Subject: Room delivery robots for our hotels, 1,500 a year

Hello,

Our group runs some 400 hotels and buys by open tender, so every figure below will be checked on delivered machines. At night one porter does the desk and the room deliveries. We want an indoor robot that takes orders up in the lift, lets each guest reach only his own, and drives back to charge.

It should take two orders at once, 10 kg each. The largest is a bag 230 x 300 mm and 200 mm high. It travels at 1.2 m/s and works 8 hours on a charge. To turn round in a lift beside a guest it must stay inside a 700 mm circle. A guest in a wheelchair has to read its screen, so nothing may be higher than 1,150 mm. Empty, it may weigh 60 kg.

Our floors are carpet and stone, not always flat, with lift sills of 10 mm. Ramps are mostly 1:12; a few old service ramps are 10 degrees. It must notice stairs and suitcases. When someone presses its stop button at full speed on the level, it must stand within 0.6 m, and a stopped robot must stay put on any ramp. No door may press on a hand with more than 150 N, and a locked order stays locked in a power cut.

The chargers are already on our walls: two sprung contacts, one above the other, 26 mm apart, centred 92 mm above the floor, 4 A.

Soup will be spilt, so whatever catches it must lift out for washing. Our caretakers will change batteries with hand tools, with the robot standing.

We want a solid mid-priced machine. The builder makes vending equipment. He has no welding shop, his moulds open straight, without side cores, and assembly is by hand.

Regards,
Purchasing, hotel operations

# The design

I size the drive at the limit of the brief: 60 kg of robot and 20 kg of goods, 80 kg in all. The hard cases are a 10 degree ramp, a 10 mm sill and a stop from 1.2 m/s with a tall load.

**Six wheels that all touch**

The 700 mm circle settles the drive. With the driven axle at the rear, 170 mm behind the middle, the far front corner sweeps a circle of about 885 mm. With two driven wheels at the middle of a 420 x 490 mm body, the corners sweep 2 x (√(142² + 180²) + 65) = 589 mm. So I take differential drive, 340 mm track, with a caster near each corner.

On a rigid frame this layout fails at the first sill: a front caster that climbs 10 mm lifts the middle by about 5 mm, and the drive wheel hangs. Sprung drive wheels would follow the floor, but a spring strong enough for 80 kg takes load off the casters of an empty robot, and those hold the tower up in braking. I use levers instead. Each side has a rocker, pivoted midway between drive wheel and front caster swivel, so the two share their load in a fixed ratio whatever is carried. The rear casters stand under one beam that tilts about a fore-and-aft trunnion. The frame then rests on three points.

The rocker is milled 6061, 30 mm thick, and swings on plain bushes on a 16 mm journal. Rubber buffers end its travel at 9.2 degrees with the wheel up and 7.6 with it down. The beam is 60 x 5 mm S355, bent so that its middle passes under the base plate. Climbing loads the rear casters most. Even with all 80 kg on the two, turned sideways, 148 mm out, the section at the screw holes sees 392 x 148 / 204 = 284 MPa, against 355. It tilts 3 degrees each way, which is 14 mm between the casters.

Climbing 10 degrees steadily takes 80 x 9.81 x sin 10° x 0.07 / 2 = 4.8 N·m per wheel. Speeding up at 0.5 m/s² raises that to 6.2. A 5.5 inch hub motor gives 5 N·m rated and 9 peak, and needs no gearbox, chain or extra bearings. Carpet drag comes on top and may take the climb past the rated 5, so the motors' heat on long ramps needs working out. Each has a spring-applied 5 N·m brake, so the brakes can hold it on a ramp without power, with little to spare. A button on the back releases the brakes while it is pressed.

**Two doors in one metre**

Two bays stand one above the other, 320 mm wide and 285 high at the mouth. Hinged doors would swing into the corridor, so I slide them. If the upper door went up, its top edge would rise from about 950 to 1,240 mm, over the limit. If the lower one went down, it would meet the floor. So the upper door slides down outside, and the lower one slides up inside it, 14 mm further in. Each travels 290 mm. Only one bay can be open at a time, which suits a delivery. The open upper door leaves 234 mm of height to reach through, enough for the 200 mm bag.

A belt on one edge only would leave drag at the other edge to be taken as a twist by carriages 45 mm long. I drive both edges: a worm gearmotor turns an 8 mm cross shaft with two pulleys, and each belt pulls an arm on a 12 mm linear rail. The current limit of 0.6 N·m gives 0.6 / 0.0102 = 59 N at the belts; a slip clutch lets go at 0.8 N·m, or 79 N. The worm holds a door where it stops. A shut door is locked by a sprung 6 mm bolt that reaches 5.5 mm across its left arm, and only power draws it.

The front uprights carry rails, idlers, switches and latches at two depths. An extrusion gives both seats in one section, and turned end for end it serves both sides, so one die is enough. A square tube with a screw port makes the two rear uprights and the four cross rails. The frame is screwed together, as the builder cannot weld. A 1.5 mm steel guard behind each side wall keeps a hand that presses on the wall off the door drives, up to about 50 N by my estimate; for a guest who leans harder it must be stiffened, then tested.

At 1,500 a year moulds pay for the skins, doors and bay liners: ABS on the tower, PC-ABS on the base and cap, mostly 3 mm thick. The moulds open straight, so the screw holes in the sides are drilled afterwards in a jig. Flat and bent sheet is laser-cut, which needs no tools and lets hole patterns change. The one small angle used five times a robot, 7,500 a year, earns a progressive die. In each bay a formed PP tray with a foam cushion lifts out for washing, and a lip at the mouth keeps it clear of the doors.

**Eyes, stop and leads**

A lidar on the roof would look over suitcases and want the screen's place. I put it in a slit between base and tower, scanning about 235 mm above the floor, with a view of about 180 degrees. The rear corners are blind as it turns beside a guest; sensors for them must be added. Two range sensors over the slit look down for stairs. An ultrasonic and a depth sensor watch the front, and a camera at the back finds the charger.

There are two stop buttons, wired in series. The one on the base sits only 158 mm above the floor, and people must stoop for it, so a second stands on the cap beside the screen, a metre up. Either first commands the wheels to brake, on the level at 1.5 m/s²: 1.2 / 1.5 = 0.8 s. Two relays then cut the drive supply after about 0.97 s. Cutting at once would drop the brakes on a moving tower. On ramps the robot slows at 0.5 m/s², so there the controller keeps it to 0.4 m/s.

The motor leads leave the hollow axles inward, with a loop for the rockers. The front and rear base skins, the rear shell and the tower each have a plug that joins as they go on, so no lead ties them to the chassis. The tower's main leads climb behind the right front upright.

Assembly runs upward: base plate, beam and rockers; battery and electronics tray; then the tower frame, built apart and bolted to four posts; liners, doors and skins last. For a battery, four screws free the rear base skin, and one more takes away the battery's stop.

**Against the brief**

- Turning circle: met, 589 mm. Height: met, 1,008 mm at the upper stop button. Reading from a wheelchair: missed; the screen lies nearly flat and must stand steeper, with 142 mm to spare. How steep, and a cap to carry it, have to be worked out.
- Mass: my budget is 45 kg, and adding up the pieces comes nearer 51. Under 60 either way; to be weighed.
- Two orders, the largest bag: met, 230 x 300 mm on a cushion of 260 x 350 mm. How far the 3 mm bay floors sag under 10 kg is still to be calculated.
- Speed: on the level, 164 rpm on a 140 mm wheel is just 1.2 m/s, less as the tyre squashes; the motor's reserve must be confirmed. On ramps only 0.4, which is a question for the buyer.
- Eight hours: to be tested. At 80% of capacity, 8 hours need a pack of 8 x 60 / 25.2 / 0.8 = 24 Ah; one of 20 Ah would last only 6.7 h by then. The pack has 25 Ah, in five rows of seven cells: 25.2 V x 25 Ah / 60 W = 10.5 h when new, and 8.4 h when aged.
- Sill: I estimate 205 N loaded, against 9 x 2 / 0.07 = 257 N from the motors. It needs friction near 0.67, which wet stone seldom gives, so larger front casters or a run-up must be worked out; to be tested on wet stone.
- Ramps of 1:12: to be tested, above all downhill with 20 kg hard against the lips: a stop there takes 9.81 / 12 + 0.5 = 1.3 m/s², close to the 1.4 that lifts the rear casters. Ramps of 10 degrees: missed for a load placed anywhere. Going down with 20 kg more than about 10 mm ahead of the trays' middle, a stop can tip the tower onto its buffers and the drive wheels slip. The robot cannot sense this, and no porter can place goods to 10 mm, so all routes keep to 1:12 until it is cured. For this and the next two points, front casters and rocker pivots must move forward; how far within the circle, and what climbing grip and sideways steadiness that costs, has to be worked out.
- Holding when stopped: missed for a load placed anywhere. Facing down 10 degrees, 20 kg hard against the lips lifts the rear casters, and the drive wheels may slip. With the load in mid-tray the brakes only just hold 80 kg, 4.8 of 5 N·m; grip to be tested. They must give half as much again as the ramp asks, 1.5 x 4.8 = 7.2 N·m. Room for that is to be checked, as the rockers are 1 mm away, and a power cut at speed must be tested with them. They could then brake 80 kg at 2 x 7.2 / 0.07 / 80 = 2.6 m/s², far over the 1.4 that lifts the rear casters, so they must wait for the casters' move. The 5 N·m brakes fitted now already reach 2 x 5 / 0.07 / 80 = 1.8 m/s², so a power cut at speed can lift the rear casters with them too; to be tested before any robot goes out.
- Stop within 0.6 m: 1.2² / (2 x 1.5) = 0.48 m with the load in mid-tray. The other 0.12 m allow 0.1 s to react. With 20 kg hard against the lips the rear casters lift at about 1.4 m/s²; to be tested.
- Door force: met. Even the clutch's 79 N plus 25 N of weight and friction is 104 N, under 150.
- Locked without power: met, the sprung bolt stays 5.5 mm across the arm.
- Own order only, and the lift: each door has its own lock; how the screen checks a guest and how the robot calls the lift are not settled and must be.
- Charger: contacts met. The strips are centred at 79 and 105 mm and stand 2 mm proud. The buyer has yet to tell us its voltage: seven cells want 29.4 V, plus the diodes' drop. Finding the charger by camera is to be tested.
- Stairs and suitcases: to be tested.
- Washing: met up to about 0.4 litre, which a tray holds over its cushion; the trays lift out. More runs into the fixed liner, so we must ask how much to expect. Battery change: met, five screws and two plugs, with hand tools and the robot standing.
- Price: not costed.

Two more weak spots remain. Three-point support costs sideways steadiness: I estimate that the tower leans onto a pad at a slope of 12.7 degrees at the worst heading, and goes over sideways at 16. So every ramp is marked in its map, and the controller never turns it there. There is no bumper switch; steel close behind the skin takes a bump and an accelerometer reports it. It misses a slow squeeze, so a contact strip round the base must stop the wheels, without holding the charger off at the back. Its height and its gap for the charger have to be worked out.

The model that follows doesn't yet have the steeper screen, the casters and pivots further forward, the stronger brakes, the stiffer guards, the rear corner sensors, the cure for wet sills or the contact strip. These changes hold up its release, and no robot may go out without the ramp rules.

design.py (build123d, millimetres) builds the pieces and their assembly, and ends with product, the parts list, where each made piece names the folder of its shop programs. Its other words: bodies: what moves as one, the first standing still; joins: how the copies of a body hold; joints: a tree, each at 0 in the pose drawn; stops: copies that meet at the end of a range; couples: gears, screws, belts and cables; rolls: how it runs on the floor; cables: drawn only; order: each copy with the way it comes from, and how far; show: about six seconds of the product at work; along: threaded on before the wire is fixed; bends: pressed aside as the other moves; carries: the load of its use; yearly: how many are made in a year; spec: the ratings, loads, sizes and flows of such a product; drives: what moves each axis; tools: tool points with their payload. Part 1 of 5:

FILE: design.py
"""Hotel delivery robot: a differential-drive base under a tower with two bays and two sliding doors."""

import functools
import math

from build123d import *


X, Y, Z = Vector(1, 0, 0), Vector(0, 1, 0), Vector(0, 0, 1)
SIDES = (1, -1)  # right, left
CORNERS = ((1, -1), (-1, -1), (1, 1), (-1, 1))  # front right, front left, rear right, rear left
CLEAR = {3: 3.4, 4: 4.5, 5: 5.5, 6: 6.6, 8: 9}  # ISO 273 clearance holes
PITCH = {3: 0.5, 4: 0.7, 5: 0.8, 6: 1, 8: 1.25}
SINK = 2.24  # ISO 10642 head, in screw diameters

# Skin
HALF_W, HALF_D, CORNER_R, BULGE = 210, 245, 65, 3
CORNER_X, CORNER_Y = HALF_W - BULGE - CORNER_R, HALF_D - CORNER_R
WALL, SEAM, DRAFT = 3, 0.5, 1
SKIRT_Z, CREASE_Z, TUCK, BASE_TOP, BASE_BLEND = 30, 50, 2, 221, 2.5
LAP_T, LAP_L, LAP_Z = 1.4, 6, (52, 215)  # the tongue of the base front, behind the edge of the base rear
BODY_FOOT, SLIT_TOP, SLIT_END = 223, 248, -136
SILL_STEP, SILL_TOP = 274, 281
SHOULDER_Y, SHOULDER_SEAM, SLOT_FOOT, SLOT_OUT = -173, 290, 318, 203
SHOULDER_IN, SLOT_TOP = 181, 658
DOOR_SEAM, DOOR_TOP, CAP_SEAM, DOGLEG_X, DOGLEG_R = 572, 952, 928, (180, 202), (20, 8)
SIDE_VENT, SIDE_VENT_AT = (26, 8), (95, 236)  # in the left wall only
REAR_SEAM = 157
WALL_RIBS, LONG_RIBS, RIB_X, RIB_Y = (330, 460, 590), (268, 720, 785, 850), 197, (-26, 140)  # the long ones bear on the front upright
RIM_Z, SCREEN_TILT, RIDGE_Y, RIDGE_R, SIDE_SLOPE = 975, 6, 40, 250, 23

# Base front
LIGHT_Z, LIGHT_X, LIGHT_END, LIGHT_T = (159, 182), (83, 95), (-198, -186), 2.5
LIGHT_R = (2, 10)  # at the foot and at the head of a strip's inner end
FACET = ((89, 176), (42, 111), (140, 150))
STOP_Z, CUP_D, CUP_FLOOR_D, CUP_DEPTH, CUP_BLEND = 158, 53, 42, 20, 2
STOP_HOLE = 22.3  # IEC 60947-5-1 panel hole
SONAR_X, SONAR_Z, BEZEL_D, BEZEL_SEAT, SONAR_D = 14, 203, 17.5, 15, 12
SONAR_Y, SONAR_SCREWS = -232, ((15, -7), (15, 7))  # outward and upward from each opening
DEPTH_TILT = 35  # the depth sensor in the left opening sees from 5 to 65 degrees above level: at 0.4 m ahead, up to the robot's height
LIGHT_BOARD, LIGHT_BOARD_AT, LIGHT_BOARD_HOLES = (88, 36), (128, -226, 163), ((-27, -12), (27, -12))
LIGHT_PLUG, LIGHT_LEDS = (0, -10), (6, 11, 7.5)  # place of the socket; number, pitch and height of the LEDs
SMALL_BOSS, SMALL_PILOT, BIG_BOSS, BIG_PILOT = 6, 2.4, 7, 2.9  # for 2.9 and 3.5 tapping screws

# Base rear
REAR_LIGHT_Z, REAR_LIGHT_Y, REAR_LIGHT_INSET = 195, 45, 3.5
SIDE_SCREW_Y, SIDE_SCREW_Z = 12, (55, 199)
CONTACT_Z, CONTACT_FACE, CONTACT_EAR_X, CONTACT_EAR_Z, CONTACT_SEAT = 92, (140, 56), 78, 20, 235
STRIP, STRIP_GAP, STRIP_HOLE_X = (120, 14, 3), 26, 45
TERMINAL_T, TERMINAL_REACH, TERMINAL_L = 0.8, 6.5, 10
CAMERA_Z, CAMERA_FACE, CAMERA_EAR_X, CAMERA_SEAT = 155, (60, 17), 38, 234
BATTERY_SWITCH_AT, BUTTON_HOLE = (115, 114), 12.2
NOSE_SOCKET_Y, NOSE_SOCKET_T, NOSE_PLAY = 232, 2, 0.3  # the pockets that take the base plate's noses and the tray's prongs
PLUG_SEAT, PLUG_EAR, PLUG_NOSE, PLUG_LIFT, SOCKET, SOCKET_EAR = 234, 23, (26, 8, 13), 14, (36, 20), 12  # blind-mate connectors, which join as their shell goes on

# Chassis
PLATE_Z, PLATE_T, PLATE_HALF = 36, 4, (118, 223)
PLATE_TOP = PLATE_Z + PLATE_T
NOSE_HALF, NOSE_Y, FENDER_X, FENDER_GAP = 30, 240, 90, 1  # steel close behind the skin, which takes a bump
CASTER_X, CASTER_Y, CASTER_TRAIL, CASTER_D, CASTER_TREAD, CASTER_TWIN = 131, 170, 17, 75, 15, 43
CASTER_H, CASTER_HOLES, CASTER_ROOM, CASTER_SWING = 95, 46, 64, 14  # a front caster swings back as it drops
BEAM_W, FENDER_W, FENDER_Z, BEAM_END, BEAM_HOLES = 60, 60, 128.5, 164, (45, 20)
REAR_FENDER_W, REAR_FENDER_HOLES, FENDER_TIE_Z = 100, (45, 41), (80, 88)  # a tie in each leg stands between beam and battery
WHEEL_X, WHEEL_D, WHEEL_W, AXLE_D, AXLE_FLATS = 170, 140, 45, 15, 12
AXLE_Z = WHEEL_D / 2
BRAKE_D, BRAKE_L = 80, 20
# Each side has a rocker with the drive wheel at its rear and a caster at its front. They share the weight about evenly, whatever is carried.
PIVOT_Y, PIVOT_Z, PIVOT_D, PIVOT_POST_D, PIVOT_POST_X = -85, 118, 20, 30, 76
JOURNAL_D, PIVOT_PLAY, PIVOT_END_PLAY, PIVOT_WASHER = 16, 0.03, 0.2, (24, 8.4, 2)
BUSH_D, BUSH_L, BUSH_FLANGE = 18, 12, (24, 1)  # ISO 3547 flanged bush, in an H7 bore
CARRIER_X, CARRIER_Y, CARRIER_TOP, CARRIER_NOSE, CARRIER_KNEE_Y = (93, 123), (-138, 28), 136, (-100, 122), -70
FOOT_T, FOOT_SCREW_X, FOOT_SCREW_Y = 6, 8, (-128, -108)
FOOT_TOP = CASTER_H + FOOT_T
BUFFER_D, BUFFER_L, BUFFER_STUD, BUMP_STOP_Y = 20, 15, 6, 8
CAP_SCREW_Y, AXLE_CAP, AXLE_CAP_T, AXLE_SQUEEZE = 13, (22, 48), 6, 0.3
# The rear casters' beam walks on a fore-and-aft trunnion, so the frame stands on three points and all six wheels follow an uneven floor.
BEAM_Z, BEAM_T, BEAM_KNEE_X, BEAM_LEAN = 26.5, 5, 58, 18  # its legs lean away from the battery
EDGE_BREAK = 0.3  # brushed onto the beam's blank
BEAM_ROOM_X, BEAM_GAP = (52, 169), 2  # where it swings through base plate and rear fender
TRUNNION_D, TRUNNION_L, TRUNNION_FLAT, TRUNNION_SEAT, TRUNNION_SCREW_Y = 14, 64, 2, BEAM_W + 0.6, 22
TRUNNION_END_D, TRUNNION_END_L, TRUNNION_PLAY, TRUNNION_END_PLAY = 8, 11, 0.05, 0.4
BEAM_BUSH_D, BEAM_BUSH_L, BEAM_BUSH_FLANGE = 10, 9.5, (15, 1)  # ISO 3547 flanged bush, in an H7 bore
BLOCK, BLOCK_BOSS, BLOCK_SCREW_X, WINDOW_PLAY = (50, 12, 8), 16, 17, 0.3  # a block's boss stands in a window of the base plate
BEAM_PAD, BEAM_PAD_X = (16, 48, 3), 39  # rubber that ends the beam's swing
BRIDGE_Z, BRIDGE_T, BRIDGE_X, BRIDGE_HALF, BRIDGE_EAR, BRIDGE_WINDOW_Y = 168, 6, (88, 190), 106, (61, -60), (-18, 62)
BRIDGE_TOP = BRIDGE_Z + BRIDGE_T
POST_D, BASE_POST, BODY_POST = 16, (100, 92), (140, 92)
ANGLE_W, ANGLE_LEG, ANGLE_T, ANGLE_FOOT_HOLE, ANGLE_LEG_HOLE = 20, 28, 2, 16, 18
STRAP_T, STRAP_HALF, STRAP_TAB, STRAP_HOLES = 3, 11, (14, 44), ((-28, 20), (-28, 36))  # from the side screws' line
BATTERY, BATTERY_Y, BOX_T, BOX_END, BOX_FOOT_X, BOX_FOOT_Y = (120, 200, 85), -15, 1.5, 118, 74, (5, 100)
BOX_TAIL, BOX_TAIL_Z, BATTERY_SOCKET_Z = 170, 105, 100  # the top of the box goes on over the caster beam
PAD_T, FOAM, FOAM_Y, FOAM_T, FOAM_SQUEEZE = 6, (60, 120, 4), 70, 8, 2.6  # rubber under the battery and foam over it
BATTERY_STOP_X = -31  # beside the trunnion
VALLEY_TOP, BATTERY_Z = PLATE_TOP + PLATE_T, PLATE_TOP + PAD_T
BOX_TOP = BATTERY_Z + BATTERY[2] + FOAM_T - FOAM_SQUEEZE + BOX_T
DRIVER, DRIVER_Y, DRIVER_HOLES = (120, 90, 31), -75, (54, 30)
DRIVER_PLUGS = {"right": (38, 22), "left": (-38, 22), "power": (20, 22), "bus": (0, 10), "stop": (-21, 10)}  # in its top
TRAY_T, TRAY_HALF, TRAY_WAIST, TRAY_Y = 4, 114, 96, (-168, -140, 60, 192)
TRAY_PRONG, PRONG_Y = (56, 76), HALF_D - WALL - NOSE_PLAY  # two prongs back the base front beside the stop button
TRAY_TOP = BRIDGE_TOP + TRAY_T
TRAY_PORTS, TRAY_PORT_D = ((-70, -38), (70, -38)), 28
TRAY_NOTCH = (88, 132)  # leaves the fuses open from above
COVER_POSTS, SPACER_AF = ((58, -76), (-58, -76), (102, 182), (-102, 182)), 7
LIDAR_Y, LIDAR_D, LIDAR_COLLAR = -130, 74, 96
LIDAR_Z, LIDAR_HOLES, LIDAR_FOOT_X = 204, 20, 56
SLIT_WALL = ((202, -133), (64, -112), (38, -76))
COMPUTER, COMPUTER_Y, COMPUTER_HOLES = (130, 110, 36), 72, (71, 40)
COMPUTER_PLUGS = {"power": -55, "spare": -37, "camera": -19}  # in its back
STANDOFF_D, STANDOFF_L, POWER_SPACER_L = 4.2, 10, 10  # M3 self-clinching standoffs and hexagon spacers
BOARD_T, BOARD_CORNER = 1.6, 2
POWER_BOARD, POWER_BOARD_Y = (150, 150), 112
POWER_HOLES = tuple((sx * 52, sy * 45) for sx, sy in CORNERS)
POWER_PLUGS = {"battery": (44, 75), "computer": (-55, 75), "charge": (-34, 75), "driver": (20, -75), "stop": (-7, -75), "driver stop": (-21, -75),
               "right brake": (-31.5, -75), "left brake": (-40.5, -75), "link": (-59.5, -75), "tower": (75, -63)}
MOTION_BOARD, MOTION_BOARD_Y = (90, 60), -32
MOTION_HOLES = tuple((sx * 41, sy * 26) for sx, sy in CORNERS)
MOTION_PLUGS = {"link": (-45, -7.5), "computer": (-45, 13), "driver": (45, -12), "tower": (45, 6), "front": (0, -30), "rear light": (25, 30)}

# Body frame
DECK_Z, DECK_T, DECK_HALF, DECK_FLANGE_X, DECK_FLANGE_Y, DECK_FLANGE_Z = 251, 4, (198, 238), 206, (-85, 85), 229
DECK_TOP = DECK_Z + DECK_T
WALL_SCREW_Y, WALL_SCREW_Z = (-60, -25), 239
SILL_BOSSES = ((-120, -205), (0, -205), (120, -205))
CLIFF_AT, CLIFF_HEAD, CLIFF_EAR, CLIFF_TILT = (60, -217), (18, 14, 12), 15, 25  # over the lidar's plane, they see the floor from 0.25 m ahead through the slit
ROOF_Z, ROOF_T, ROOF_HALF, ROOF_Y = 911, 4, 192, (-205, 228)
ROOF_TOP = ROOF_Z + ROOF_T
HEADER_T, HEADER_Y, HEADER_HALF, HEADER_WING, HEADER_TOP, HEADER_FOOT = 1.5, -215.5, 161, (55, 45), 970, (110, -196)  # a wing's length and angle
TRUNK_X, TRUNK_Y, TRUNK_D = 176, 0, 22
TOWER_PLUG, TOWER_PLUG_EAR, TOWER_PLUG_Z, TOWER_SPACER_L = (14, 30), 20, (-16, 9), 50  # at the foot of the trunk; it joins as the tower is set down
FRAME_X, PROFILE, PROFILE_WALL, PORT_D, REAR_UPRIGHT_Y = 165, 20, 2.5, 4.2, 170
REAR_UPRIGHT_X, FRAME_PILOT = FRAME_X + PROFILE / 2, 2.8  # pilot of a 3.5 tapping screw, which grips in the wall and the core
WEB_T, JAMB_X, STEP_Y, BACK_X, BACK_Y, BACK_T, PORTS = 4, 180, -104, 202, -37, 3, ((170, -98), (170, -31))
CROSS_RAIL_Y = (-116, REAR_UPRIGHT_Y)
TAB_Z, WALL_ANGLE_X, WALL_ANGLE_Y = (380, 800), 197, (-150, 100)
BAY_W, BAY_H, BAY_R, BAY_MOUTH, BAY_BACK, BAY_FLOORS, BAY_BROW, BAY_BOSS_X = 320, 285, 15, -219, 170, (285, 610), 33, 60
REAR_STRAP, REAR_STRAP_Y, REAR_SPACER_X, REAR_SPACER_L = (368, 36, 4), REAR_UPRIGHT_Y + PROFILE / 2, 110, 50
LIP_FOOT, LIP_T, LIP_H, LIP_L = 15, 2.5, (15, 45), 276  # lower and upper; the open upper door hides the high one
SPILL_TRAY, SPILL_T, SPILL_DRAFT, SPILL_Y, CUSHION_T = (276, 366, 14), 2.7, 10, -19.5, 4  # it lies between the lip and the bay's back
CUSHION = (SPILL_TRAY[0] - 16, SPILL_TRAY[1] - 16, 12)
SPEAKER_X, SPEAKER_Z, SPEAKER_D, SPEAKER_EAR, SPEAKER_SEAT = 80, 860, 50, 31, 234
BUTTON_X, BUTTON_Z = (40, 0, -40), 800  # power, call and brake release
REAR_PLUG_AT = (42, ROOF_Z - PLUG_LIFT)
BASE_PLUGS = {-1: (0, PLATE_TOP + PLUG_LIFT), 1: (-121, CASTER_H + PLATE_T + PLUG_LIFT)}  # in the base front and in the base rear

# Doors; pairs are (lower, upper)
DOOR_TRAVEL, LOWER_INSET, DOOR_EDGE_Y, DOOR_LAP = 290, 14, -174.5, 18
ARM_T, ARM_FRONT, ARM_BAR, LUG_Z, LUG_HOLE, LUG_CORES, CARRIAGE_Z = 6, -190, 11, (310, 430, 550), 3.1, (10, 15), 342.5
SEAT_X, RAIL_Y, BELT_Y = (169, 181.5), (-153, -86), (-119, -52)
RAIL_W, RAIL_H, RAIL_L, RAIL_PITCH, RAIL_SCREWS = 12, 8, 370, 25, (-7, -4, 0, 4, 7)  # MGN12 rail
CARRIAGE_W, CARRIAGE_L, CARRIAGE_H, CARRIAGE_HOLES, CARRIAGE_THREAD = 27, 45, 13, 20, 3.5  # MGN12H carriage
LOCK_WASHER = (5.6, 3.1, 1)  # DIN 7980 M3; it also keeps the screws off the floor of the carriage's threads
RAIL_Z = CARRIAGE_Z + DOOR_TRAVEL / 2
PULLEY_TEETH, BELT_PITCH, BELT_W, BELT_L, BELT_LIFT = 32, 2, 6, 1350, 7.5  # GT2
BELT_BACK, BELT_TOOTH = 0.63, 0.75  # GT2, 1.38 over its teeth
PULLEY_R = PULLEY_TEETH * BELT_PITCH / (2 * math.pi) - 0.25
SHAFT_D, SHAFT_HALF, SHAFT_FLAT, PILLOW_X, PILLOW_HOLES, GEARMOTOR_X = 8, 194, 0.5, 148, 42, 60  # KP08 pillow blocks
SHAFT_Z = ROOF_TOP + 15
IDLER_Z = SHAFT_Z - (BELT_L - PULLEY_TEETH * BELT_PITCH) / 2
IDLER_BORE, IDLER_PLAY, IDLER_PIN_L, IDLER_PIN_HEAD, ECCENTRIC, SPANNER_HOLE = 10, 0.05, 12.5, (16, 3), 1.5, (-5.5, 2, 1.8)
GRIP_NOSE, GRIP_SCREW_Z, GRIP_FLANGE, GRIP_SHIFT = (7, 16), 15, (12, 42, 1.6), 1.2  # it shifts by over half a pitch each way, to meet the belt's teeth
GRIP_SLOT, GRIP_GROOVE, GRIP_TEETH, GRIP_LEAD = 0.8, 1.3, 9, 1.2  # the grooves run from end to end, and the belt's teeth stay 0.58 deep in them
GEARMOTOR_HOLES, GEARMOTOR_H = ((-9, -9), (9, -9), (-9, 19), (9, 19)), 30
SWITCH_OFFSET, SWITCH_EYE, SWITCH_CABLE_Z, SWITCH_CABLE_LIFT, SWITCH_PORT_D, CLIP_Z = 3, 8, 575, 4.5, 16, (430, 505)
LATCH_Y, LATCH_Z, LATCH_GAP, LATCH_PLAY = (ARM_FRONT + ARM_BAR / 2, -50.5), 594, 2.5, 0.5  # on the left upright, between the bays
LATCH_BODY, LATCH_NOSE, BOLT_D, BOLT_STROKE = (22, 40), (12, 22), 6, 8
LATCH_TAB_Z = LATCH_Z + BOLT_D / 2 + LATCH_PLAY  # the end of the upper arm's tab
LATCH_BRACKET_T, LATCH_BRACKET_H, LATCH_SCREW_Y = 4, 22, (-163.5, -141)
GUARD_T, GUARD_Z, GUARD_W, GUARD_LEAN, GUARD_GAP = 1.5, (290, 685), 129.5, 1, 0.2  # steel close behind each side wall, over the door drives
GUARD_FLANGE, GUARD_TAB_W, GUARD_SCREW_X, GUARD_SCREWS, GUARD_SCREW_PITCH = 18, 26, 196, 5, 85

# Top
SCREEN, SCREEN_Y = (255, 172), -97
LCD, SCREEN_SEAT, CLAMP_X, CLAMP_T, CLAMP_HOLE_Y = (230, 147), 3, 90, 3, 60
TAPE_OUTLINE, TAPE_WINDOW, TAPE_T = (SCREEN[0] - 1, SCREEN[1] - 1, 6), (LCD[0] + 4, LCD[1] + 5, 3), 1.5  # the clamps squeeze it to 1
CAP_STUD, CAP_POST, CAP_BOSS_Z, INSERT_D = (140, -164), (85, 205), 965, 5
CAP_STOP, CAP_STOP_HOLE = (151, -23), 22.7  # from the middle of the screen; the hole is moulded upright through the sloping roof, so it is a little wider
DOOR_BOARD, DOOR_BOARD_AT = (100, 86), (75, 98)
DOOR_BOARD_HOLES = tuple((sx * 46, sy * 39) for sx, sy in CORNERS)
DOOR_PLUGS = {"lower motor": (-28, -37), "upper motor": (-6, -37), "power": (24, -36), "bus": (44, -26), "buttons": (44, 12.5), "screen": (-44, 7),
              "lower latch": (-30, 38), "upper latch": (-2, 38), "switches": ((44, -14), (-44, -23), (44, -2), (-44, -10))}
SCREEN_PC, SCREEN_PC_AT = (120, 100), (-75, 100)
SCREEN_PC_HOLES = tuple((sx * 56, sy * 46) for sx, sy in CORNERS)
ANTENNA, ANTENNA_FOOT = (160, 200), 11


def tan(degrees):
    return math.tan(math.radians(degrees))


def facing(point, way):
    """A place at point whose z axis points along way."""
    way = Vector(way)
    return Location(Plane(point, x_dir=Y if abs(way.X) > 0.9 else X, z_dir=way))


def block(x, y, z, mode=Mode.ADD):
    """A box between the limits x, y and z."""
    with Locations((sum(x) / 2, sum(y) / 2, sum(z) / 2)):
        Box(*(abs(b - a) for a, b in (x, y, z)), mode=mode)


def barrel(points, way, d, length, draft=0, mode=Mode.ADD):
    """A cylinder from each point along way; with draft it widens as it goes."""
    with Locations(*(facing(p, way) for p in points)):
        if draft:
            Cone(d / 2, d / 2 + length * tan(draft), length, align=(Align.CENTER, Align.CENTER, Align.MIN), mode=mode)
        else:
            Cylinder(d / 2, length, align=(Align.CENTER, Align.CENTER, Align.MIN), mode=mode)


def bore(points, way, d, depth, draft=0):
    """A hole from each point along way; with draft it narrows as it goes."""
    barrel(points, way, d, depth, -draft, Mode.SUBTRACT)


def countersunk(points, way, size, depth):
    """Clearance holes for ISO 10642 screws."""
    bore([Vector(p) - Vector(way) for p in points], way, CLEAR[size], depth + 1)
    bore([Vector(p) - Vector(way) * 0.5 for p in points], way, SINK * size + 1, (SINK * size + 1 - CLEAR[size]) / 2 + 0.1, 45)


def bosses(points, way, length, d=SMALL_BOSS, pilot=SMALL_PILOT):
    """Screw bosses from their faces along way into a wall, cored down to that wall."""
    barrel(points, way, d, length + 0.5, 0.6)
    bore(points, way, pilot, length + 0.5, 0.6)


def grown(points, by):
    """An anticlockwise polygon with each side moved outward."""
    out = []
    for a, b, c in zip([points[-1], *points], points, [*points[1:], points[0]]):
        u, v = (Vector(*b) - Vector(*a)).normalized().cross(Z), (Vector(*c) - Vector(*b)).normalized().cross(Z)
        shift = (u + v) * (by / (1 + u.dot(v)))
        out.append((b[0] + shift.X, b[1] + shift.Y))
    return out


def rectangle(u, v):
    return [(min(u), min(v)), (max(u), min(v)), (max(u), max(v)), (min(u), max(v))]


def rounded_polygon(corners, radii):
    face = Face(Wire.make_polygon(corners))
    for corner, r in zip(corners, radii):
        face = face.fillet_2d(r, [face.vertices().sort_by_distance(corner)[0]]) if r else face
    return face


def prism(points, axis, start, end, draft=0):
    """A polygon carried along an axis, growing by draft from start to end. Points: (y, z) for "x", (x, z) for "y", (x, y) for "z"; a third number rounds the corner."""
    if sum(a[0] * b[1] - a[1] * b[0] for a, b in zip(points, [*points[1:], points[0]])) < 0:
        points = points[::-1]
    points, radii = [p[:2] for p in points], [sum(p[2:]) for p in points]
    lift = {"x": lambda p, w: (w, *p), "y": lambda p, w: (p[0], w, p[1]), "z": lambda p, w: (*p, w)}[axis]
    if any(radii) and not draft:
        return Solid.extrude(rounded_polygon([lift(p, start) for p in points], radii), lift((0, 0), end - start))
    ends = ((points, start), (grown(points, abs(end - start) * tan(draft)), end))
    return Solid.make_loft([rounded_polygon([lift(p, w) for p in ring], radii).outer_wire() for ring, w in ends], ruled=True)


def plan(inset, z, halved=False):
    """The robot's outline at height z: flat ends, round corners, and sides that bulge, or, on the halved base, run straight from the seam."""
    run, r = HALF_W - CORNER_X, CORNER_R - inset
    if halved:
        lean = math.acos(CORNER_R / math.hypot(run, CORNER_Y)) - math.atan2(CORNER_Y, run)
    else:
        lean = 2 * math.atan2(BULGE, CORNER_Y)
    middle = HALF_W - inset / (math.cos(lean) if halved else 1)
    corner = lambda sx, sy, a: (sx * (CORNER_X + r * math.cos(a)), sy * (CORNER_Y + r * math.sin(a)), z)
    edges = [Edge.make_three_point_arc(*(corner(sx, sy, a) for a in (lean, math.pi / 4, math.pi / 2))) for sx, sy in CORNERS]
    for s in SIDES:
        edges.append(Edge.make_line(corner(-1, s, math.pi / 2), corner(1, s, math.pi / 2)))
        a, b, c = corner(s, -1, lean), (s * middle, 0, z), corner(s, 1, lean)
        edges += [Edge.make_line(a, b), Edge.make_line(b, c)] if halved else [Edge.make_three_point_arc(a, b, c)]
    return Wire.combine(edges)[0]


@functools.cache
def tower(*levels, halved=False):
    """A solid through the outline at each (inset, z)."""
    return Solid.make_loft([plan(inset, z, halved) for inset, z in levels], ruled=True)


@functools.cache
def column(inset, z0, z1, halved=False):
    return Solid.extrude(Face(plan(inset, z0, halved)), (0, 0, z1 - z0))


def side_x(y, inset=0):
    """Where the bulging side lies at y."""
    return HALF_W - inset - BULGE * (y / CORNER_Y) ** 2


SIDE_LEAN = math.degrees(math.acos(CORNER_R / math.hypot(HALF_W - CORNER_X, CORNER_Y)) - math.atan2(CORNER_Y, HALF_W - CORNER_X))
BASE_SIDE = Pos(HALF_W - SIDE_SCREW_Y * tan(SIDE_LEAN), SIDE_SCREW_Y, 0) * Rot(0, 0, SIDE_LEAN)  # on the skin, at the right side screws
SCREEN_PLANE = Plane((0, SCREEN_Y, RIM_Z + (HALF_D + SCREEN_Y) * tan(SCREEN_TILT)), x_dir=X, z_dir=(0, -tan(SCREEN_TILT), 1))
CAP_STOP_PLACE = SCREEN_PLANE.location * Pos(*CAP_STOP, 0)


def on_side(s, point, end=1):
    """A point given from the side screws of the base rear, or with end = -1 of the base front, on side s."""
    p = (BASE_SIDE * Pos(point)).position
    return Vector(s * p.X, end * p.Y, p.Z)


def side_way(s, end=1):
    return (on_side(s, (1, 0, 0), end) - on_side(s, (0, 0, 0), end)).normalized()


def side_screws(s, end):
    return [on_side(s, (0, 0, z), end) for z in SIDE_SCREW_Z]


def plug_ears(at, end):
    return [(at[0] + e * PLUG_EAR, end * PLUG_SEAT, at[1]) for e in SIDES]


# ---------------------------------------------------------------- Base shells


def base_wall():
    outside = tower((TUCK, SKIRT_Z), (0, CREASE_Z), (0, BASE_TOP), halved=True)
    outside = outside.fillet(BASE_BLEND, outside.edges().group_by(Axis.Z)[-1])
    return outside - tower((WALL + TUCK, SKIRT_Z - 1), (WALL, CREASE_Z - 1), (WALL, BASE_TOP + 1), halved=True)


def lap_zone(s, play=0):
    """Where the base front's tongue lies behind the edge of the base rear."""
    z = (LAP_Z[0] - play, LAP_Z[1] + play)
    return prism(rectangle((s * CORNER_X, s * (HALF_W + 1)), z), "y", -1, LAP_L + play, -DRAFT)


def light_zone(s, grow=0):
    """The room of a light strip, from its slanted inner end round the corner to its slanted outer end."""
    (z0, z1), (y0, y1), far = LIGHT_Z, LIGHT_END, HALF_W + 10
    corners = grown([(LIGHT_X[0], z0), (far, z0), (far, z1), (LIGHT_X[1], z1)], grow)
    outline = [(s * x, z, r) for (x, z), r in zip(corners, (LIGHT_R[0] + grow, 0, 0, LIGHT_R[1] + grow))]
    slope = (y1 - y0) / (z1 - z0)
    end = [(-HALF_D - 5, z0 - 9), (y0 - 9 * slope + grow, z0 - 9), (y1 + 9 * slope + grow, z1 + 9), (-HALF_D - 5, z1 + 9)]
    return prism(outline, "y", -HALF_D - 1, DOOR_EDGE_Y, -0.6) & prism(end, "x", 0, s * (far + 10))


def facet(s):
    """The shallow scoop whose deep edge makes one arm of the V round the stop button."""
    (x0, z0), tip, flank = FACET
    face = [Vector(s * x, -HALF_D - 0.05, z) for x, z in ((x0 - 3, z0 + 1), tip, flank)]
    deep = Vector(s * x0, -HALF_D + 1.5, z0 - 5)
    return Solid(Shell([Face(Wire.make_polygon(t)) for t in (face, *((face[k], face[k - 1], deep) for k in range(3)))])).fix()


def light_board_place(s):
    x, y, z = LIGHT_BOARD_AT
    return facing((s * x, y, z), -Y) * Pos(0, 0, -BOARD_T)


def light_board_screws(s):
    return [(light_board_place(s) * Pos(u, v, BOARD_T)).position for u, v in LIGHT_BOARD_HOLES]


def nose_pocket(x, z, end, tip=NOSE_Y):
    """Takes the end of a plate, which lies between the limits x and z and reaches to tip."""
    pocket = grown(rectangle(x, z), NOSE_PLAY)
    add(prism(grown(pocket, NOSE_SOCKET_T), "y", end * NOSE_SOCKET_Y, end * (HALF_D - WALL + 0.5), 0.6))
    add(prism(pocket, "y", end * (tip + NOSE_PLAY), end * (NOSE_SOCKET_Y - 1), 3), mode=Mode.SUBTRACT)


def sensor_screws(s):
    return [(s * (SONAR_X + u), SONAR_Y, SONAR_Z + v) for u, v in SONAR_SCREWS]


def make_base_front(drilled=True):
    inner = HALF_D - WALL
    cup_draft = math.degrees(math.atan2(CUP_D - CUP_FLOOR_D, 2 * CUP_DEPTH))
    with BuildPart() as part:
        add(base_wall())
        block((-HALF_W - 1, HALF_W + 1), (-SEAM / 2, HALF_D + 1), (0, SLIT_TOP), Mode.SUBTRACT)
        for s in SIDES:
            inside = [(s * (HALF_W - WALL + y * tan(SIDE_LEAN)), y) for y in (-2, LAP_L + 1)]
            outside = [(s * (HALF_W - WALL + LAP_T - y * tan(SIDE_LEAN)), y) for y in (LAP_L + 1, -2)]
            add(prism(inside + outside, "z", SKIRT_Z, BASE_TOP) & lap_zone(s))
            add(facet(s), mode=Mode.SUBTRACT)
            add(light_zone(s, LIGHT_T) & (column(2, 140, 200, True) - column(2 * LIGHT_T, 139, 201, True)))
            add(light_zone(s) - column(LIGHT_T, 140, 200, True), mode=Mode.SUBTRACT)
            add(prism(rectangle((s * (LIGHT_X[1] + 3), s * 184), (LIGHT_Z[0] + 4, LIGHT_Z[1] - 4)), "y", -HALF_D, -210, -1), mode=Mode.SUBTRACT)
            bosses(light_board_screws(s), -Y, inner + LIGHT_BOARD_AT[1])
            add(prism(rectangle((s * 100, s * 124), (BASE_TOP - WALL - 2, BASE_TOP - WALL)), "y", -inner - 0.5, -inner + 2.5))  # carries the cover
        barrel([(0, -HALF_D + 1, STOP_Z)], Y, CUP_D + 2 * WALL, CUP_DEPTH + WALL - 1, -cup_draft)
        bore([(0, -HALF_D, STOP_Z)], Y, CUP_D, CUP_DEPTH, cup_draft)
        fillet([e for e in part.edges().filter_by(GeomType.CIRCLE) if abs(e.radius - CUP_D / 2) < 0.01 and e.arc_center.Y < 0.01 - HALF_D], CUP_BLEND)
        bore([(0, -HALF_D, STOP_Z)], Y, STOP_HOLE, CUP_DEPTH + WALL)
        bore([(s * SONAR_X, -HALF_D, SONAR_Z) for s in SIDES], Y, BEZEL_SEAT, WALL)
        bosses(sensor_screws(1) + sensor_screws(-1), -Y, inner + SONAR_Y)
        bosses(plug_ears(BASE_PLUGS[-1], -1), -Y, inner - PLUG_SEAT)
        nose_pocket((-NOSE_HALF, NOSE_HALF), (PLATE_Z, PLATE_TOP), -1)
        for s in SIDES:
            nose_pocket([s * x for x in TRAY_PRONG], (BRIDGE_TOP, TRAY_TOP), -1, PRONG_Y)
            if drilled:
                countersunk(side_screws(s, -1), -side_way(s, -1), 3, WALL + 1)
    return part.part


CONTACT_EARS = [(sx * CONTACT_EAR_X, CONTACT_SEAT, CONTACT_Z + sz * CONTACT_EAR_Z) for sx, sz in CORNERS]
CAMERA_EARS = [(s * CAMERA_EAR_X, CAMERA_SEAT, CAMERA_Z) for s in SIDES]


def make_base_rear(drilled=True):
    inner = HALF_D - WALL
    with BuildPart() as part:
        add(base_wall())
        block((-HALF_W - 1, HALF_W + 1), (-HALF_D - 1, SEAM / 2), (0, SLIT_TOP), Mode.SUBTRACT)
        block((-HALF_W - 1, HALF_W + 1), (REAR_LIGHT_Y, HALF_D + 1), (REAR_LIGHT_Z, SLIT_TOP), Mode.SUBTRACT)
        with BuildSketch(Plane.XZ.offset(-HALF_D)):
            with Locations((0, CONTACT_Z)):
                RectangleRounded(CONTACT_FACE[0] + 1, CONTACT_FACE[1] + 1, 6.5)
            with Locations((0, CAMERA_Z)):
                SlotOverall(CAMERA_FACE[0] + 1, CAMERA_FACE[1] + 1)
            with Locations(*((s * 112, CAMERA_Z) for s in SIDES)), GridLocations(0, 8, 1, 5):
                SlotOverall(50, 3)  # vents
            with Locations(BATTERY_SWITCH_AT):
                Circle(BUTTON_HOLE / 2)
        extrude(amount=WALL, mode=Mode.SUBTRACT)
        for s in SIDES:
            add(lap_zone(s, SEAM) & column(WALL - LAP_T - 0.1, SKIRT_Z, BASE_TOP, True), mode=Mode.SUBTRACT)
        nose_pocket((-NOSE_HALF, NOSE_HALF), (PLATE_Z, PLATE_TOP), 1)
        bosses(plug_ears(BASE_PLUGS[1], 1), Y, inner - PLUG_SEAT)
        bosses(CONTACT_EARS, Y, inner - CONTACT_SEAT)
        bosses(CAMERA_EARS, Y, inner - CAMERA_SEAT)
        for s in SIDES if drilled else ():
            countersunk(side_screws(s, 1), -side_way(s), 3, WALL + 1)
    return part.part


LED_RIB_Y, LED_RIB_HALF, LED_RIB_Z = 208, 150, 197
COVER_WINDOW = (176, 200, 40)  # width, length, y


def make_base_cover():
    under = BASE_TOP - WALL
    front = [*((-x, y) for x, y in SLIT_WALL), *SLIT_WALL[::-1]]
    with BuildPart() as part:
        add(column(WALL + 0.3, under, BASE_TOP, True))
        add(prism([*front, *((x, y + 2.2) for x, y in front[::-1])], "z", BASE_TOP - 0.5, DECK_Z - 2, -0.6))  # back wall of the slit
        add(prism(rectangle((-LED_RIB_HALF, LED_RIB_HALF), (LED_RIB_Y - 2, LED_RIB_Y)), "z", under + 0.5, LED_RIB_Z, -0.6))
        with BuildSketch(Plane.XY.offset(under - 1)):
            with Locations((0, LIDAR_Y)):
                Circle(LIDAR_COLLAR / 2 + 1)
            with Locations((0, COVER_WINDOW[2])):
                RectangleRounded(*COVER_WINDOW[:2], 15)
            with Locations(*((sx * BODY_POST[0], sy * BODY_POST[1]) for sx, sy in CORNERS)):
                Circle(POST_D / 2 + 1.5)
            with Locations((TRUNK_X, TRUNK_Y)):
                RectangleRounded(TOWER_PLUG[0] + 4, 2 * TOWER_PLUG_EAR + 14, 3)
            with Locations(*COVER_POSTS):
                Circle(CLEAR[4] / 2)
        extrude(amount=WALL + 1.01, mode=Mode.SUBTRACT)
    return part.part


def diffuser(s):
    with BuildPart() as part:
        add(light_zone(s, -0.2))
        add(column(0, 140, 200, True), mode=Mode.INTERSECT)
        add(column(LIGHT_T, 139, 201, True), mode=Mode.SUBTRACT)
    return part.part


def make_right_diffuser():
    return diffuser(1)


def make_left_diffuser():
    return diffuser(-1)


def make_rear_light_band():
    top, foot, inset = BASE_TOP - WALL, REAR_LIGHT_Z - 3, REAR_LIGHT_INSET
    with BuildPart() as part:
        add(tower((inset + 0.4, foot), (inset, top), halved=True))
        add(tower((inset + 2.8, foot - 1), (inset + 3.2, top - 2), halved=True), mode=Mode.SUBTRACT)
        add(column(inset + 9, top - 3, top + 1, True), mode=Mode.SUBTRACT)  # leaves the flange that is bonded to the cover
        add(prism(rectangle((-HALF_W, HALF_W), (-HALF_D, REAR_LIGHT_Y - 4)), "z", top + 1, foot - 1, 1), mode=Mode.SUBTRACT)
    return part.part


def make_sensor_bezel():
    with BuildPart() as part:
        with BuildSketch(Plane.XZ):
            Polygon((SONAR_D / 2 + 0.2, 0.4), (SONAR_D / 2 + 0.2, -WALL), (BEZEL_SEAT / 2 - 0.3, -WALL), (BEZEL_SEAT / 2 - 0.05, -WALL + 0.5),
                    (BEZEL_SEAT / 2 - 0.05, 0), (BEZEL_D / 2, 0), (BEZEL_D / 2, 0.6), (BEZEL_D / 2 - 0.5, 1), (SONAR_D / 2 + 0.8, 1), align=None)
        revolve(axis=Axis.Z)
    return part.part


STRIP_SCREWS = [(sx * STRIP_HOLE_X, sz * STRIP_GAP / 2) for sx, sz in CORNERS]


def make_contact_block():
    """The insulator of the charging strips: a shallow box that looks out through the base rear."""
    face, t = HALF_D - CONTACT_SEAT - 1, 2.5
    with BuildPart() as part:
        with BuildSketch(Plane.XY.offset(-t)):
            RectangleRounded(2 * CONTACT_EAR_X + 10, CONTACT_FACE[1] + 4, 5)
        extrude(amount=t)
        with BuildSketch():
            RectangleRounded(*CONTACT_FACE, 6)
        extrude(amount=face, taper=DRAFT)
        with BuildSketch(Plane.XY.offset(-t)):
            RectangleRounded(CONTACT_FACE[0] - 2 * t, CONTACT_FACE[1] - 2 * t, 6 - t)
        extrude(amount=face, taper=DRAFT, mode=Mode.SUBTRACT)
        bore([(x, z - CONTACT_Z, -t) for x, _, z in CONTACT_EARS], Z, CLEAR[3], t)
        bore([(x, y, 0) for x, y in STRIP_SCREWS], Z, CLEAR[3], face)
    return part.part


def make_charging_strip(drilled=True):
    with BuildPart() as part:
        with BuildSketch():
            SlotOverall(*STRIP[:2])
        extrude(amount=STRIP[2])
        if drilled:
            countersunk([(s * STRIP_HOLE_X, 0, STRIP[2]) for s in SIDES], -Z, 3, STRIP[2])
    return part.part


# ---------------------------------------------------------------- Body shells


def sill_room():
    return tower((WALL, SLIT_TOP - 1), (WALL + 0.45, SILL_STEP - 2.5), (9.5, SILL_TOP - WALL))


def make_sill():
    with BuildPart() as part:
        add(tower((0, SLIT_TOP), (0.45, SILL_STEP)))
        add(tower((2, SILL_STEP), (8, SILL_TOP)))
        add(sill_room(), mode=Mode.SUBTRACT)
        add(prism(rectangle((-HALF_W - 5, HALF_W + 5), (SHOULDER_Y - SEAM, HALF_D + 5)), "z", SLIT_TOP - 1, SILL_TOP + 1, 0.6), mode=Mode.SUBTRACT)
        bosses([(x, y, DECK_TOP) for x, y in SILL_BOSSES], Z, SILL_TOP - WALL - DECK_TOP, BIG_BOSS, BIG_PILOT)
    return part.part


def arm_x(k):
    """The middle of the arms of door k."""
    return SEAT_X[k] + CARRIAGE_H + ARM_T / 2


def door_lugs(k):
    return [(s * arm_x(k), ARM_FRONT, z + k * DOOR_TRAVEL) for s in SIDES for z in LUG_Z]


def gusset_heights(k):
    """At the lugs of door k, and between them."""
    return [z + k * DOOR_TRAVEL for z in range(LUG_Z[0], LUG_Z[-1] + 1, (LUG_Z[1] - LUG_Z[0]) // 2)]


def door(k, outline):
    """A panel that wraps both front corners, with ribs behind it and lugs for its arms."""
    inset, z0, z1 = (LOWER_INSET, 0)[k], min(p[1] for p in outline), max(p[1] for p in outline)
    inner = -HALF_D + inset + WALL
    with BuildPart() as part:
        add(column(inset, z0 - 1, z1 + 1))
        add(column(inset + WALL, z0 - 2, z1 + 2), mode=Mode.SUBTRACT)
        for z in range(round(z0) + 30, round(z1) - 15, 62):
            add(prism(rectangle((-135, 135), (z - 0.8, z + 0.8)), "y", inner - 0.5, inner + 5, -DRAFT))
        with BuildPart(mode=Mode.PRIVATE) as lugs:
            for s in SIDES:
                for z in gusset_heights(k):
                    add(prism(rectangle((s * arm_x(k), s * HALF_W), (z - 0.6, z + 0.6)), "y", DOOR_EDGE_Y, ARM_FRONT - 40, 0.6))
            add(prism(rectangle((-arm_x(k) - 3.6, arm_x(k) + 3.6), (0, RIM_Z)), "y", ARM_FRONT - 1, DOOR_EDGE_Y + 1, 0.6), mode=Mode.SUBTRACT)  # room for the arms
            barrel(door_lugs(k), -Y, SMALL_BOSS, 40, 0.6)
            add(column(inset + WALL / 2, z0, z1), mode=Mode.INTERSECT)
        add(lugs.part)
        bore(door_lugs(k), -Y, SMALL_PILOT, LUG_CORES[k], 0.6)
        add(prism(outline, "y", DOOR_EDGE_Y, -HALF_D - 1), mode=Mode.INTERSECT)
    return part.part


def dogleg(gap):
    """The seam between the upper door and the cap, seen from the front."""
    half = [(HALF_W + 5, CAP_SEAM - gap, 0), (DOGLEG_X[1] - gap / 2, CAP_SEAM - gap, DOGLEG_R[1] + gap), (DOGLEG_X[0] - gap / 2, DOOR_TOP - gap, DOGLEG_R[0] - gap)]
    return half + [(-x, z, r) for x, z, r in half[::-1]]


def make_lower_door():
    return door(0, rectangle((-HALF_W, HALF_W), (SILL_TOP + 1, DOOR_SEAM + DOOR_LAP)))


def make_upper_door():
    return door(1, [(-HALF_W - 5, DOOR_SEAM), (HALF_W + 5, DOOR_SEAM), *dogleg(1.5)])


WALL_BOSSES = [(WALL_ANGLE_X, y, ROOF_TOP + ANGLE_T - ANGLE_LEG_HOLE) for y in WALL_ANGLE_Y]


def shoulder_cuts(y):
    """What a wall's shoulder lacks between the limits y: the slot that the door arms run in, and the room of the top deck."""
    return [prism(rectangle(y, (SLOT_FOOT, SLOT_TOP)), "x", SLOT_OUT, SHOULDER_IN - 1, 0.6), prism(rectangle(y, (ROOF_Z - 3, RIM_Z)), "x", ROOF_HALF + 1, SHOULDER_IN - 1, 0.6)]


def make_right_wall(drilled=True):
    top, tab_x = CAP_SEAM - SEAM, FRAME_X + PROFILE
    with BuildPart() as part:
        add(column(0, BODY_FOOT, top))
        add(prism(rectangle((SHOULDER_Y, REAR_SEAM), (0, RIM_Z)), "x", SHOULDER_IN, HALF_W + 1, -0.6), mode=Mode.INTERSECT)
        room = column(WALL, 0, RIM_Z)
        add(room & prism(rectangle((SHOULDER_Y + WALL, REAR_SEAM - WALL), (1, RIM_Z - 1)), "x", SHOULDER_IN - 1, HALF_W, -0.6), mode=Mode.SUBTRACT)
        block((0, tab_x), (0, HALF_D), (0, RIM_Z), Mode.SUBTRACT)
        front = (SHOULDER_Y - 1, SHOULDER_Y + WALL + 1)
        add(shoulder_cuts(front), mode=Mode.SUBTRACT)
        block((0, HALF_W), (SHOULDER_Y - 1, SHOULDER_Y + 0.7), (SHOULDER_SEAM, SHOULDER_SEAM + 1), Mode.SUBTRACT)
        for z in ((0, DECK_TOP + 3), (ROOF_Z - 3, RIM_Z)):
            add(room & prism(rectangle((REAR_SEAM - 10, REAR_SEAM + 5), z), "x", tab_x - 1, HALF_W, -0.6), mode=Mode.SUBTRACT)
        add(room & prism(rectangle(front, (0, DECK_TOP + 3)), "x", SHOULDER_IN - 1, HALF_W, -0.6), mode=Mode.SUBTRACT)
        block((0, HALF_W + 1), (-HALF_D, SLIT_END), (0, SLIT_TOP), Mode.SUBTRACT)
        for z in TAB_Z:
            block((tab_x, tab_x + WALL), (REAR_SEAM - 1, REAR_UPRIGHT_Y + 8), (z - 12, z + 12))
        bore([(tab_x, REAR_UPRIGHT_Y, z) for z in TAB_Z], X, CLEAR[4], WALL)
        with BuildPart(mode=Mode.PRIVATE) as ribs:
            for heights, start in ((WALL_RIBS, RIB_Y[0]), (LONG_RIBS, SHOULDER_Y + 1)):
                for z in heights:
                    add(prism(rectangle((start, RIB_Y[1]), (z - 0.8, z + 0.8)), "x", HALF_W - 2.2, RIB_X, -DRAFT))
            add(prism(rectangle((BACK_Y - 1, BACK_Y + BACK_T + 1), (0, RIM_Z)), "x", BACK_X + GUARD_GAP, RIB_X - 1, DRAFT), mode=Mode.SUBTRACT)
            add(column(WALL / 2, 0, RIM_Z), mode=Mode.INTERSECT)
        add(ribs.part)
        for boss in WALL_BOSSES:
            bosses([boss], X, side_x(boss[1], WALL) - WALL_ANGLE_X, BIG_BOSS, BIG_PILOT)
        barrel([(DECK_FLANGE_X, y, WALL_SCREW_Z) for y in WALL_SCREW_Y], X, 14, 2)
        if drilled:
            countersunk([(side_x(y), y, WALL_SCREW_Z) for y in WALL_SCREW_Y], -X, 4, WALL + 2)
    return part.part


def make_left_wall(drilled=True):
    with BuildPart() as part:
        add(mirror(make_right_wall(drilled), Plane.YZ, mode=Mode.PRIVATE))
        with BuildSketch(Plane.YZ.offset(-HALF_W)):
            with Locations(SIDE_VENT_AT):
                SlotOverall(*SIDE_VENT)
        extrude(amount=BULGE + WALL, mode=Mode.SUBTRACT)
    return part.part


BAY_MIDDLES = [z + BAY_H / 2 for z in BAY_FLOORS]
REAR_WELL_Y = REAR_STRAP_Y + REAR_STRAP[2] + REAR_SPACER_L
REAR_WELLS = [(s * REAR_SPACER_X, REAR_WELL_Y, z) for z in BAY_MIDDLES for s in SIDES]
SPEAKER_EARS = [(s * SPEAKER_X + e * SPEAKER_EAR, SPEAKER_SEAT, SPEAKER_Z) for s in SIDES for e in SIDES]
REAR_PLUG_EARS = plug_ears(REAR_PLUG_AT, 1)

def make_rear_shell():
    inner = HALF_D - WALL
    with BuildPart() as part:
        add(column(0, BODY_FOOT, CAP_SEAM - SEAM))
        add(column(WALL, 0, RIM_Z), mode=Mode.SUBTRACT)
        block((-HALF_W - 1, HALF_W + 1), (-HALF_D - 1, REAR_SEAM + SEAM), (0, RIM_Z), Mode.SUBTRACT)
        barrel(REAR_WELLS, Y, 15, inner - REAR_WELL_Y + 0.5, 2)
        bore([(x, HALF_D, z) for x, _, z in REAR_WELLS], -Y, 11, inner - REAR_WELL_Y, 2)
        bore(REAR_WELLS, Y, CLEAR[4], WALL)
        with BuildSketch(Plane.XZ.offset(-HALF_D)):
            with Locations(*((s * SPEAKER_X, SPEAKER_Z) for s in SIDES)), GridLocations(0, 7, 1, 5):
                SlotOverall(40, 3)  # speaker grilles
            with Locations(*((x, BUTTON_Z) for x in BUTTON_X)):
                Circle(BUTTON_HOLE / 2)
            with Locations((0, 330)), GridLocations(70, 8, 2, 4):
                SlotOverall(60, 3)  # vents
        extrude(amount=WALL, mode=Mode.SUBTRACT)
        bosses(SPEAKER_EARS, Y, inner - SPEAKER_SEAT)
        bosses(REAR_PLUG_EARS, Y, inner - PLUG_SEAT)
        for z in (280, 510, 600, 690):
            add(prism(rectangle((-135, 135), (z - 0.8, z + 0.8)), "y", inner + 0.5, inner - 8, -DRAFT))  # ribs
    return part.part


@functools.cache
def crown(inset):
    """The cap's body: a drafted skirt under a roof that rises with the screen to a ridge and falls to both sides."""
    ridge, reach = RIM_Z + (HALF_D + RIDGE_Y) * tan(SCREEN_TILT) - inset, HALF_D + 20
    fall = (ridge + inset - RIM_Z) / (HALF_D - RIDGE_Y)
    eaves = lambda x: RIM_Z + (HALF_W - BULGE - x) * tan(SIDE_SLOPE) - inset / math.cos(math.radians(SIDE_SLOPE))
    with BuildPart() as part:
        with BuildSketch(Plane.YZ) as profile:
            Polygon((-reach, 900), (reach, 900), (reach, ridge - (reach - RIDGE_Y) * fall), (RIDGE_Y, ridge), (-reach, ridge - (reach + RIDGE_Y) * tan(SCREEN_TILT)), align=None)
            fillet(profile.vertices().sort_by(Axis.Y)[-1], RIDGE_R - inset)
        extrude(amount=HALF_W + 40, both=True)
        add(prism([(-HALF_W - 40, 890), (HALF_W + 40, 890), (HALF_W + 40, eaves(HALF_W + 40)), (0, eaves(0)), (-HALF_W - 40, eaves(HALF_W + 40))], "y", -reach - 1, reach + 1), mode=Mode.INTERSECT)
        fillet([e for e in part.edges() if e.center().Z > RIM_Z - 10 and 100 < abs(e.center().X) < HALF_W + 20 and abs(e.center().Y) < reach - 1], 10 - inset)
        add(tower((inset, CAP_SEAM - inset), (inset + 1.4, CAP_SEAM + 80)), mode=Mode.INTERSECT)
        if not inset:
            skirt = [f for f in part.faces() if abs(f.normal_at().Z) < 0.1]
            fillet([e for f in skirt for e in f.edges() if e.bounding_box().min.Z > RIM_Z - 10], 3)
    return part.part


CAP_BOSSES = [(s * x, y, CAP_BOSS_Z) for x, y in (CAP_STUD, CAP_POST) for s in SIDES]


def make_top_cap():
    with BuildPart() as part:
        add(crown(0))
        add(crown(WALL), mode=Mode.SUBTRACT)
        add(prism([(-HALF_W - 5, 900), (HALF_W + 5, 900), *dogleg(0)], "y", DOOR_EDGE_Y, -HALF_D - 1), mode=Mode.SUBTRACT)
        with BuildSketch(SCREEN_PLANE.offset(-SCREEN_SEAT - WALL)):
            RectangleRounded(SCREEN[0] + 7, SCREEN[1] + 8, 9)
        extrude(amount=WALL + 0.5, dir=Z)
        with BuildSketch(SCREEN_PLANE.offset(-SCREEN_SEAT)):
            RectangleRounded(SCREEN[0] + 2, SCREEN[1] + 2.4, 7)
        extrude(amount=SCREEN_SEAT + 1, dir=Z, mode=Mode.SUBTRACT)
        with BuildSketch(SCREEN_PLANE.offset(-SCREEN_SEAT - WALL - 1)):
            RectangleRounded(LCD[0] + 2, LCD[1] + 3, 2)
        extrude(amount=WALL + 2, dir=Z, mode=Mode.SUBTRACT)
        with BuildPart(mode=Mode.PRIVATE) as posts:
            barrel(CAP_BOSSES, Z, 2 * INSERT_D, 30, 0.6)
            add(crown(WALL / 2), mode=Mode.INTERSECT)
        add(posts.part)
        for x, y, z in CAP_BOSSES:
            bore([(x, y, z)], Z, INSERT_D, 14 if y < 0 else 12)
        bore([(CAP_STOP_PLACE * Pos(0, 0, -WALL / 2)).position + Z * 5], -Z, CAP_STOP_HOLE, 10)
    return part.part


def make_screen_tape():
    with BuildPart() as part:
        with BuildSketch():
            RectangleRounded(*TAPE_OUTLINE)
            RectangleRounded(*TAPE_WINDOW, mode=Mode.SUBTRACT)
        extrude(amount=TAPE_T)
    return part.part


def make_screen_clamp():
    with BuildPart() as part:
        with BuildSketch():
            RectangleRounded(16, SCREEN[1], 4)
            with GridLocations(0, 2 * CLAMP_HOLE_Y, 1, 2):
                Circle(CLEAR[3] / 2, mode=Mode.SUBTRACT)
        extrude(amount=CLAMP_T)
    return part.part


# ---------------------------------------------------------------- Bays


def bay_body(wall):
    """The bay's tapered room, or with wall its outside; the floor at the mouth is z = 0."""
    depth = BAY_BACK - WALL + wall - BAY_MOUTH
    with BuildPart() as part:
        with BuildSketch(Plane((0, BAY_MOUTH, BAY_H / 2), x_dir=X, z_dir=Y)):
            RectangleRounded(BAY_W + 2 * wall, BAY_H + 2 * wall, BAY_R + 5 + wall)
        extrude(amount=depth, taper=DRAFT)
        fillet(part.faces().sort_by(Axis.Y)[-1].edges(), 3 + wall)
    return part.part


def bay_underside(y):
    return -WALL + (y - BAY_MOUTH) * tan(DRAFT)


LINER_SPRUE_D = 6


def make_bay_liner():
    with BuildPart() as part:
        add(bay_body(WALL))
        with BuildSketch(Plane.XZ.offset(-BAY_MOUTH)):
            with Locations((0, (BAY_H + BAY_BROW) / 2)):
                RectangleRounded(BAY_W + 2 * WALL + 1, BAY_H + 2 * WALL + BAY_BROW + 1, 4)  # the frame that closes the front between the bays
        extrude(amount=-WALL)
        add(bay_body(0), mode=Mode.SUBTRACT)
        bosses([(s * BAY_BOSS_X, REAR_STRAP_Y, BAY_H / 2) for s in SIDES], -Y, REAR_STRAP_Y - BAY_BACK, BIG_BOSS, BIG_PILOT)
        barrel([(0, REAR_STRAP_Y, BAY_H / 2)], -Y, LINER_SPRUE_D, REAR_STRAP_Y - BAY_BACK + 0.5, 2)  # stub of the sprue
    return part.part


def lip_section(k):
    return [(0, 0), (LIP_FOOT, 0), (LIP_FOOT, LIP_H[k]), (LIP_FOOT - LIP_T, LIP_H[k]), (LIP_FOOT - LIP_T, LIP_T), (0, LIP_T)]


def lip(k):
    """An angle across a bay's mouth: it keeps the tray and the goods out of the doors' way."""
    with BuildPart() as part:
        with BuildSketch(Plane.YZ):
            Polygon(*lip_section(k), align=None)
        extrude(amount=LIP_L / 2, both=True)
    return part.part


def make_lower_lip():
    return lip(0)


def make_upper_lip():
    return lip(1)


def spill_body(wall, above=0):
    """The tray's outside, or with wall its inside; above carries it on past the rim."""
    (w, d, h), inset = SPILL_TRAY, wall - above * tan(SPILL_DRAFT)
    with BuildPart() as part:
        with BuildSketch(Plane.XY.offset(h + above)):
            RectangleRounded(w - 2 * inset, d - 2 * inset, 20 - inset)
        extrude(amount=wall - h - above, taper=SPILL_DRAFT)
        fillet(part.faces().sort_by(Axis.Z)[0].edges(), 6 - wall)
    return part.part


def make_spill_tray():
    with BuildPart() as part:
        add(spill_body(0))
        add(spill_body(SPILL_T), mode=Mode.SUBTRACT)
    return part.part


def make_bay_cushion():
    with BuildPart() as part:
        with BuildSketch():
            RectangleRounded(*CUSHION)
        extrude(amount=CUSHION_T)
    return part.part


# ---------------------------------------------------------------- Chassis


def four(x, y):
    return [(sx * x, sy * y) for sx, sy in CORNERS]


def holes(points, d):
    """Round holes in the sketch that is being drawn."""
    with Locations(*points):
        Circle(d / 2, mode=Mode.SUBTRACT)


def folded(path, t, r):
    """The section of a bent sheet: path is its left-hand face, with square corners; each bend has the inner radius r."""
    legs = [(Vector(*b) - Vector(*a)).normalized() for a, b in zip(path, path[1:])]
    rights = [u.cross(Z) for u in legs]
    shifts = [rights[0], *((u + v) / (1 + u.dot(v)) for u, v in zip(rights, rights[1:])), rights[-1]]
    near, far = [Vector(*p) for p in path], [Vector(*p) + n * t for p, n in zip(path, shifts)]
    face = Face(Wire.make_polygon([*far, *near[::-1]]))
    for k, (u, v) in enumerate(zip(legs, legs[1:]), 1):
        inner, outer = (near[k], far[k]) if u.cross(v).Z > 0 else (far[k], near[k])
        for corner, radius in ((inner, r), (outer, r + t)):
            face = face.fillet_2d(radius, [face.vertices().sort_by_distance(corner)[0]])
    return face


def bent(path, t, r, axis, span):
    """A bent sheet carried along an axis: path is in (y, z) for "x", in (x, z) for "y", in (x, y) for "z"."""
    plane, way = {"x": (Plane.YZ, X), "y": (Plane.XZ, Y), "z": (Plane.XY, Z)}[axis]
    extrude(Pos(way * span[0]) * (plane * folded(path, t, r)), amount=span[1] - span[0], dir=way)


BEAM_SCREWS = [(x, s * CASTER_Y + y) for s, pattern in ((-1, BEAM_HOLES), (1, REAR_FENDER_HOLES)) for x, y in four(*pattern)]
DRIVER_SCREWS = [(x, DRIVER_Y + y) for x, y in four(*DRIVER_HOLES)]
BOX_SCREWS = [(s * BOX_FOOT_X, y) for s in SIDES for y in BOX_FOOT_Y]
BATTERY_STOP_Y = BATTERY_Y + BATTERY[1] + 0.5
REAR_FENDER_TAPS = [*four(*REAR_FENDER_HOLES), (BATTERY_STOP_X, BATTERY_STOP_Y + ANGLE_FOOT_HOLE - CASTER_Y)]
TRUNNION_Z = BEAM_Z + BEAM_T + TRUNNION_D / 2 - TRUNNION_FLAT
BLOCK_FACE = (TRUNNION_L + TRUNNION_END_PLAY) / 2 + BEAM_BUSH_FLANGE[1]  # from the middle of the beam
BLOCK_TAPS = four(BLOCK_SCREW_X, BLOCK_FACE + BLOCK[1] / 2)
BLOCK_SCREWS = [(x, CASTER_Y + y) for x, y in BLOCK_TAPS]
BLOCK_WINDOW = (BLOCK_BOSS + 2 * WINDOW_PLAY, 2 * (BLOCK_FACE + BLOCK[1] + WINDOW_PLAY), 0.5)
BEAM_PADS = [(s * BEAM_PAD_X, CASTER_Y) for s in SIDES]
PIVOT_POSTS, BASE_POSTS = [(s * PIVOT_POST_X, PIVOT_Y) for s in SIDES], [(s * BASE_POST[0], BASE_POST[1]) for s in SIDES]
CHASSIS_POSTS = PIVOT_POSTS + BASE_POSTS
SOCKET_Y = PLUG_SEAT - 8 - SOCKET[1] / 2
BASE_SOCKET_SCREWS = {end: [(x + e * SOCKET_EAR, end * SOCKET_Y) for e in SIDES] for end, (x, _) in BASE_PLUGS.items()}


def beam_windows(y, z):
    """Room for the caster beam at y, its trunnion and the blocks, drawn at the height z."""
    inner, outer = BEAM_ROOM_X
    with BuildSketch(Plane.XY.offset(z), mode=Mode.PRIVATE) as windows:
        with Locations((0, y)):
            RectangleRounded(*BLOCK_WINDOW)
            with GridLocations(inner + outer, 0, 2, 1):
                RectangleRounded(outer - inner, BEAM_W + 2 * BEAM_GAP, BEAM_GAP)
    return windows.sketch
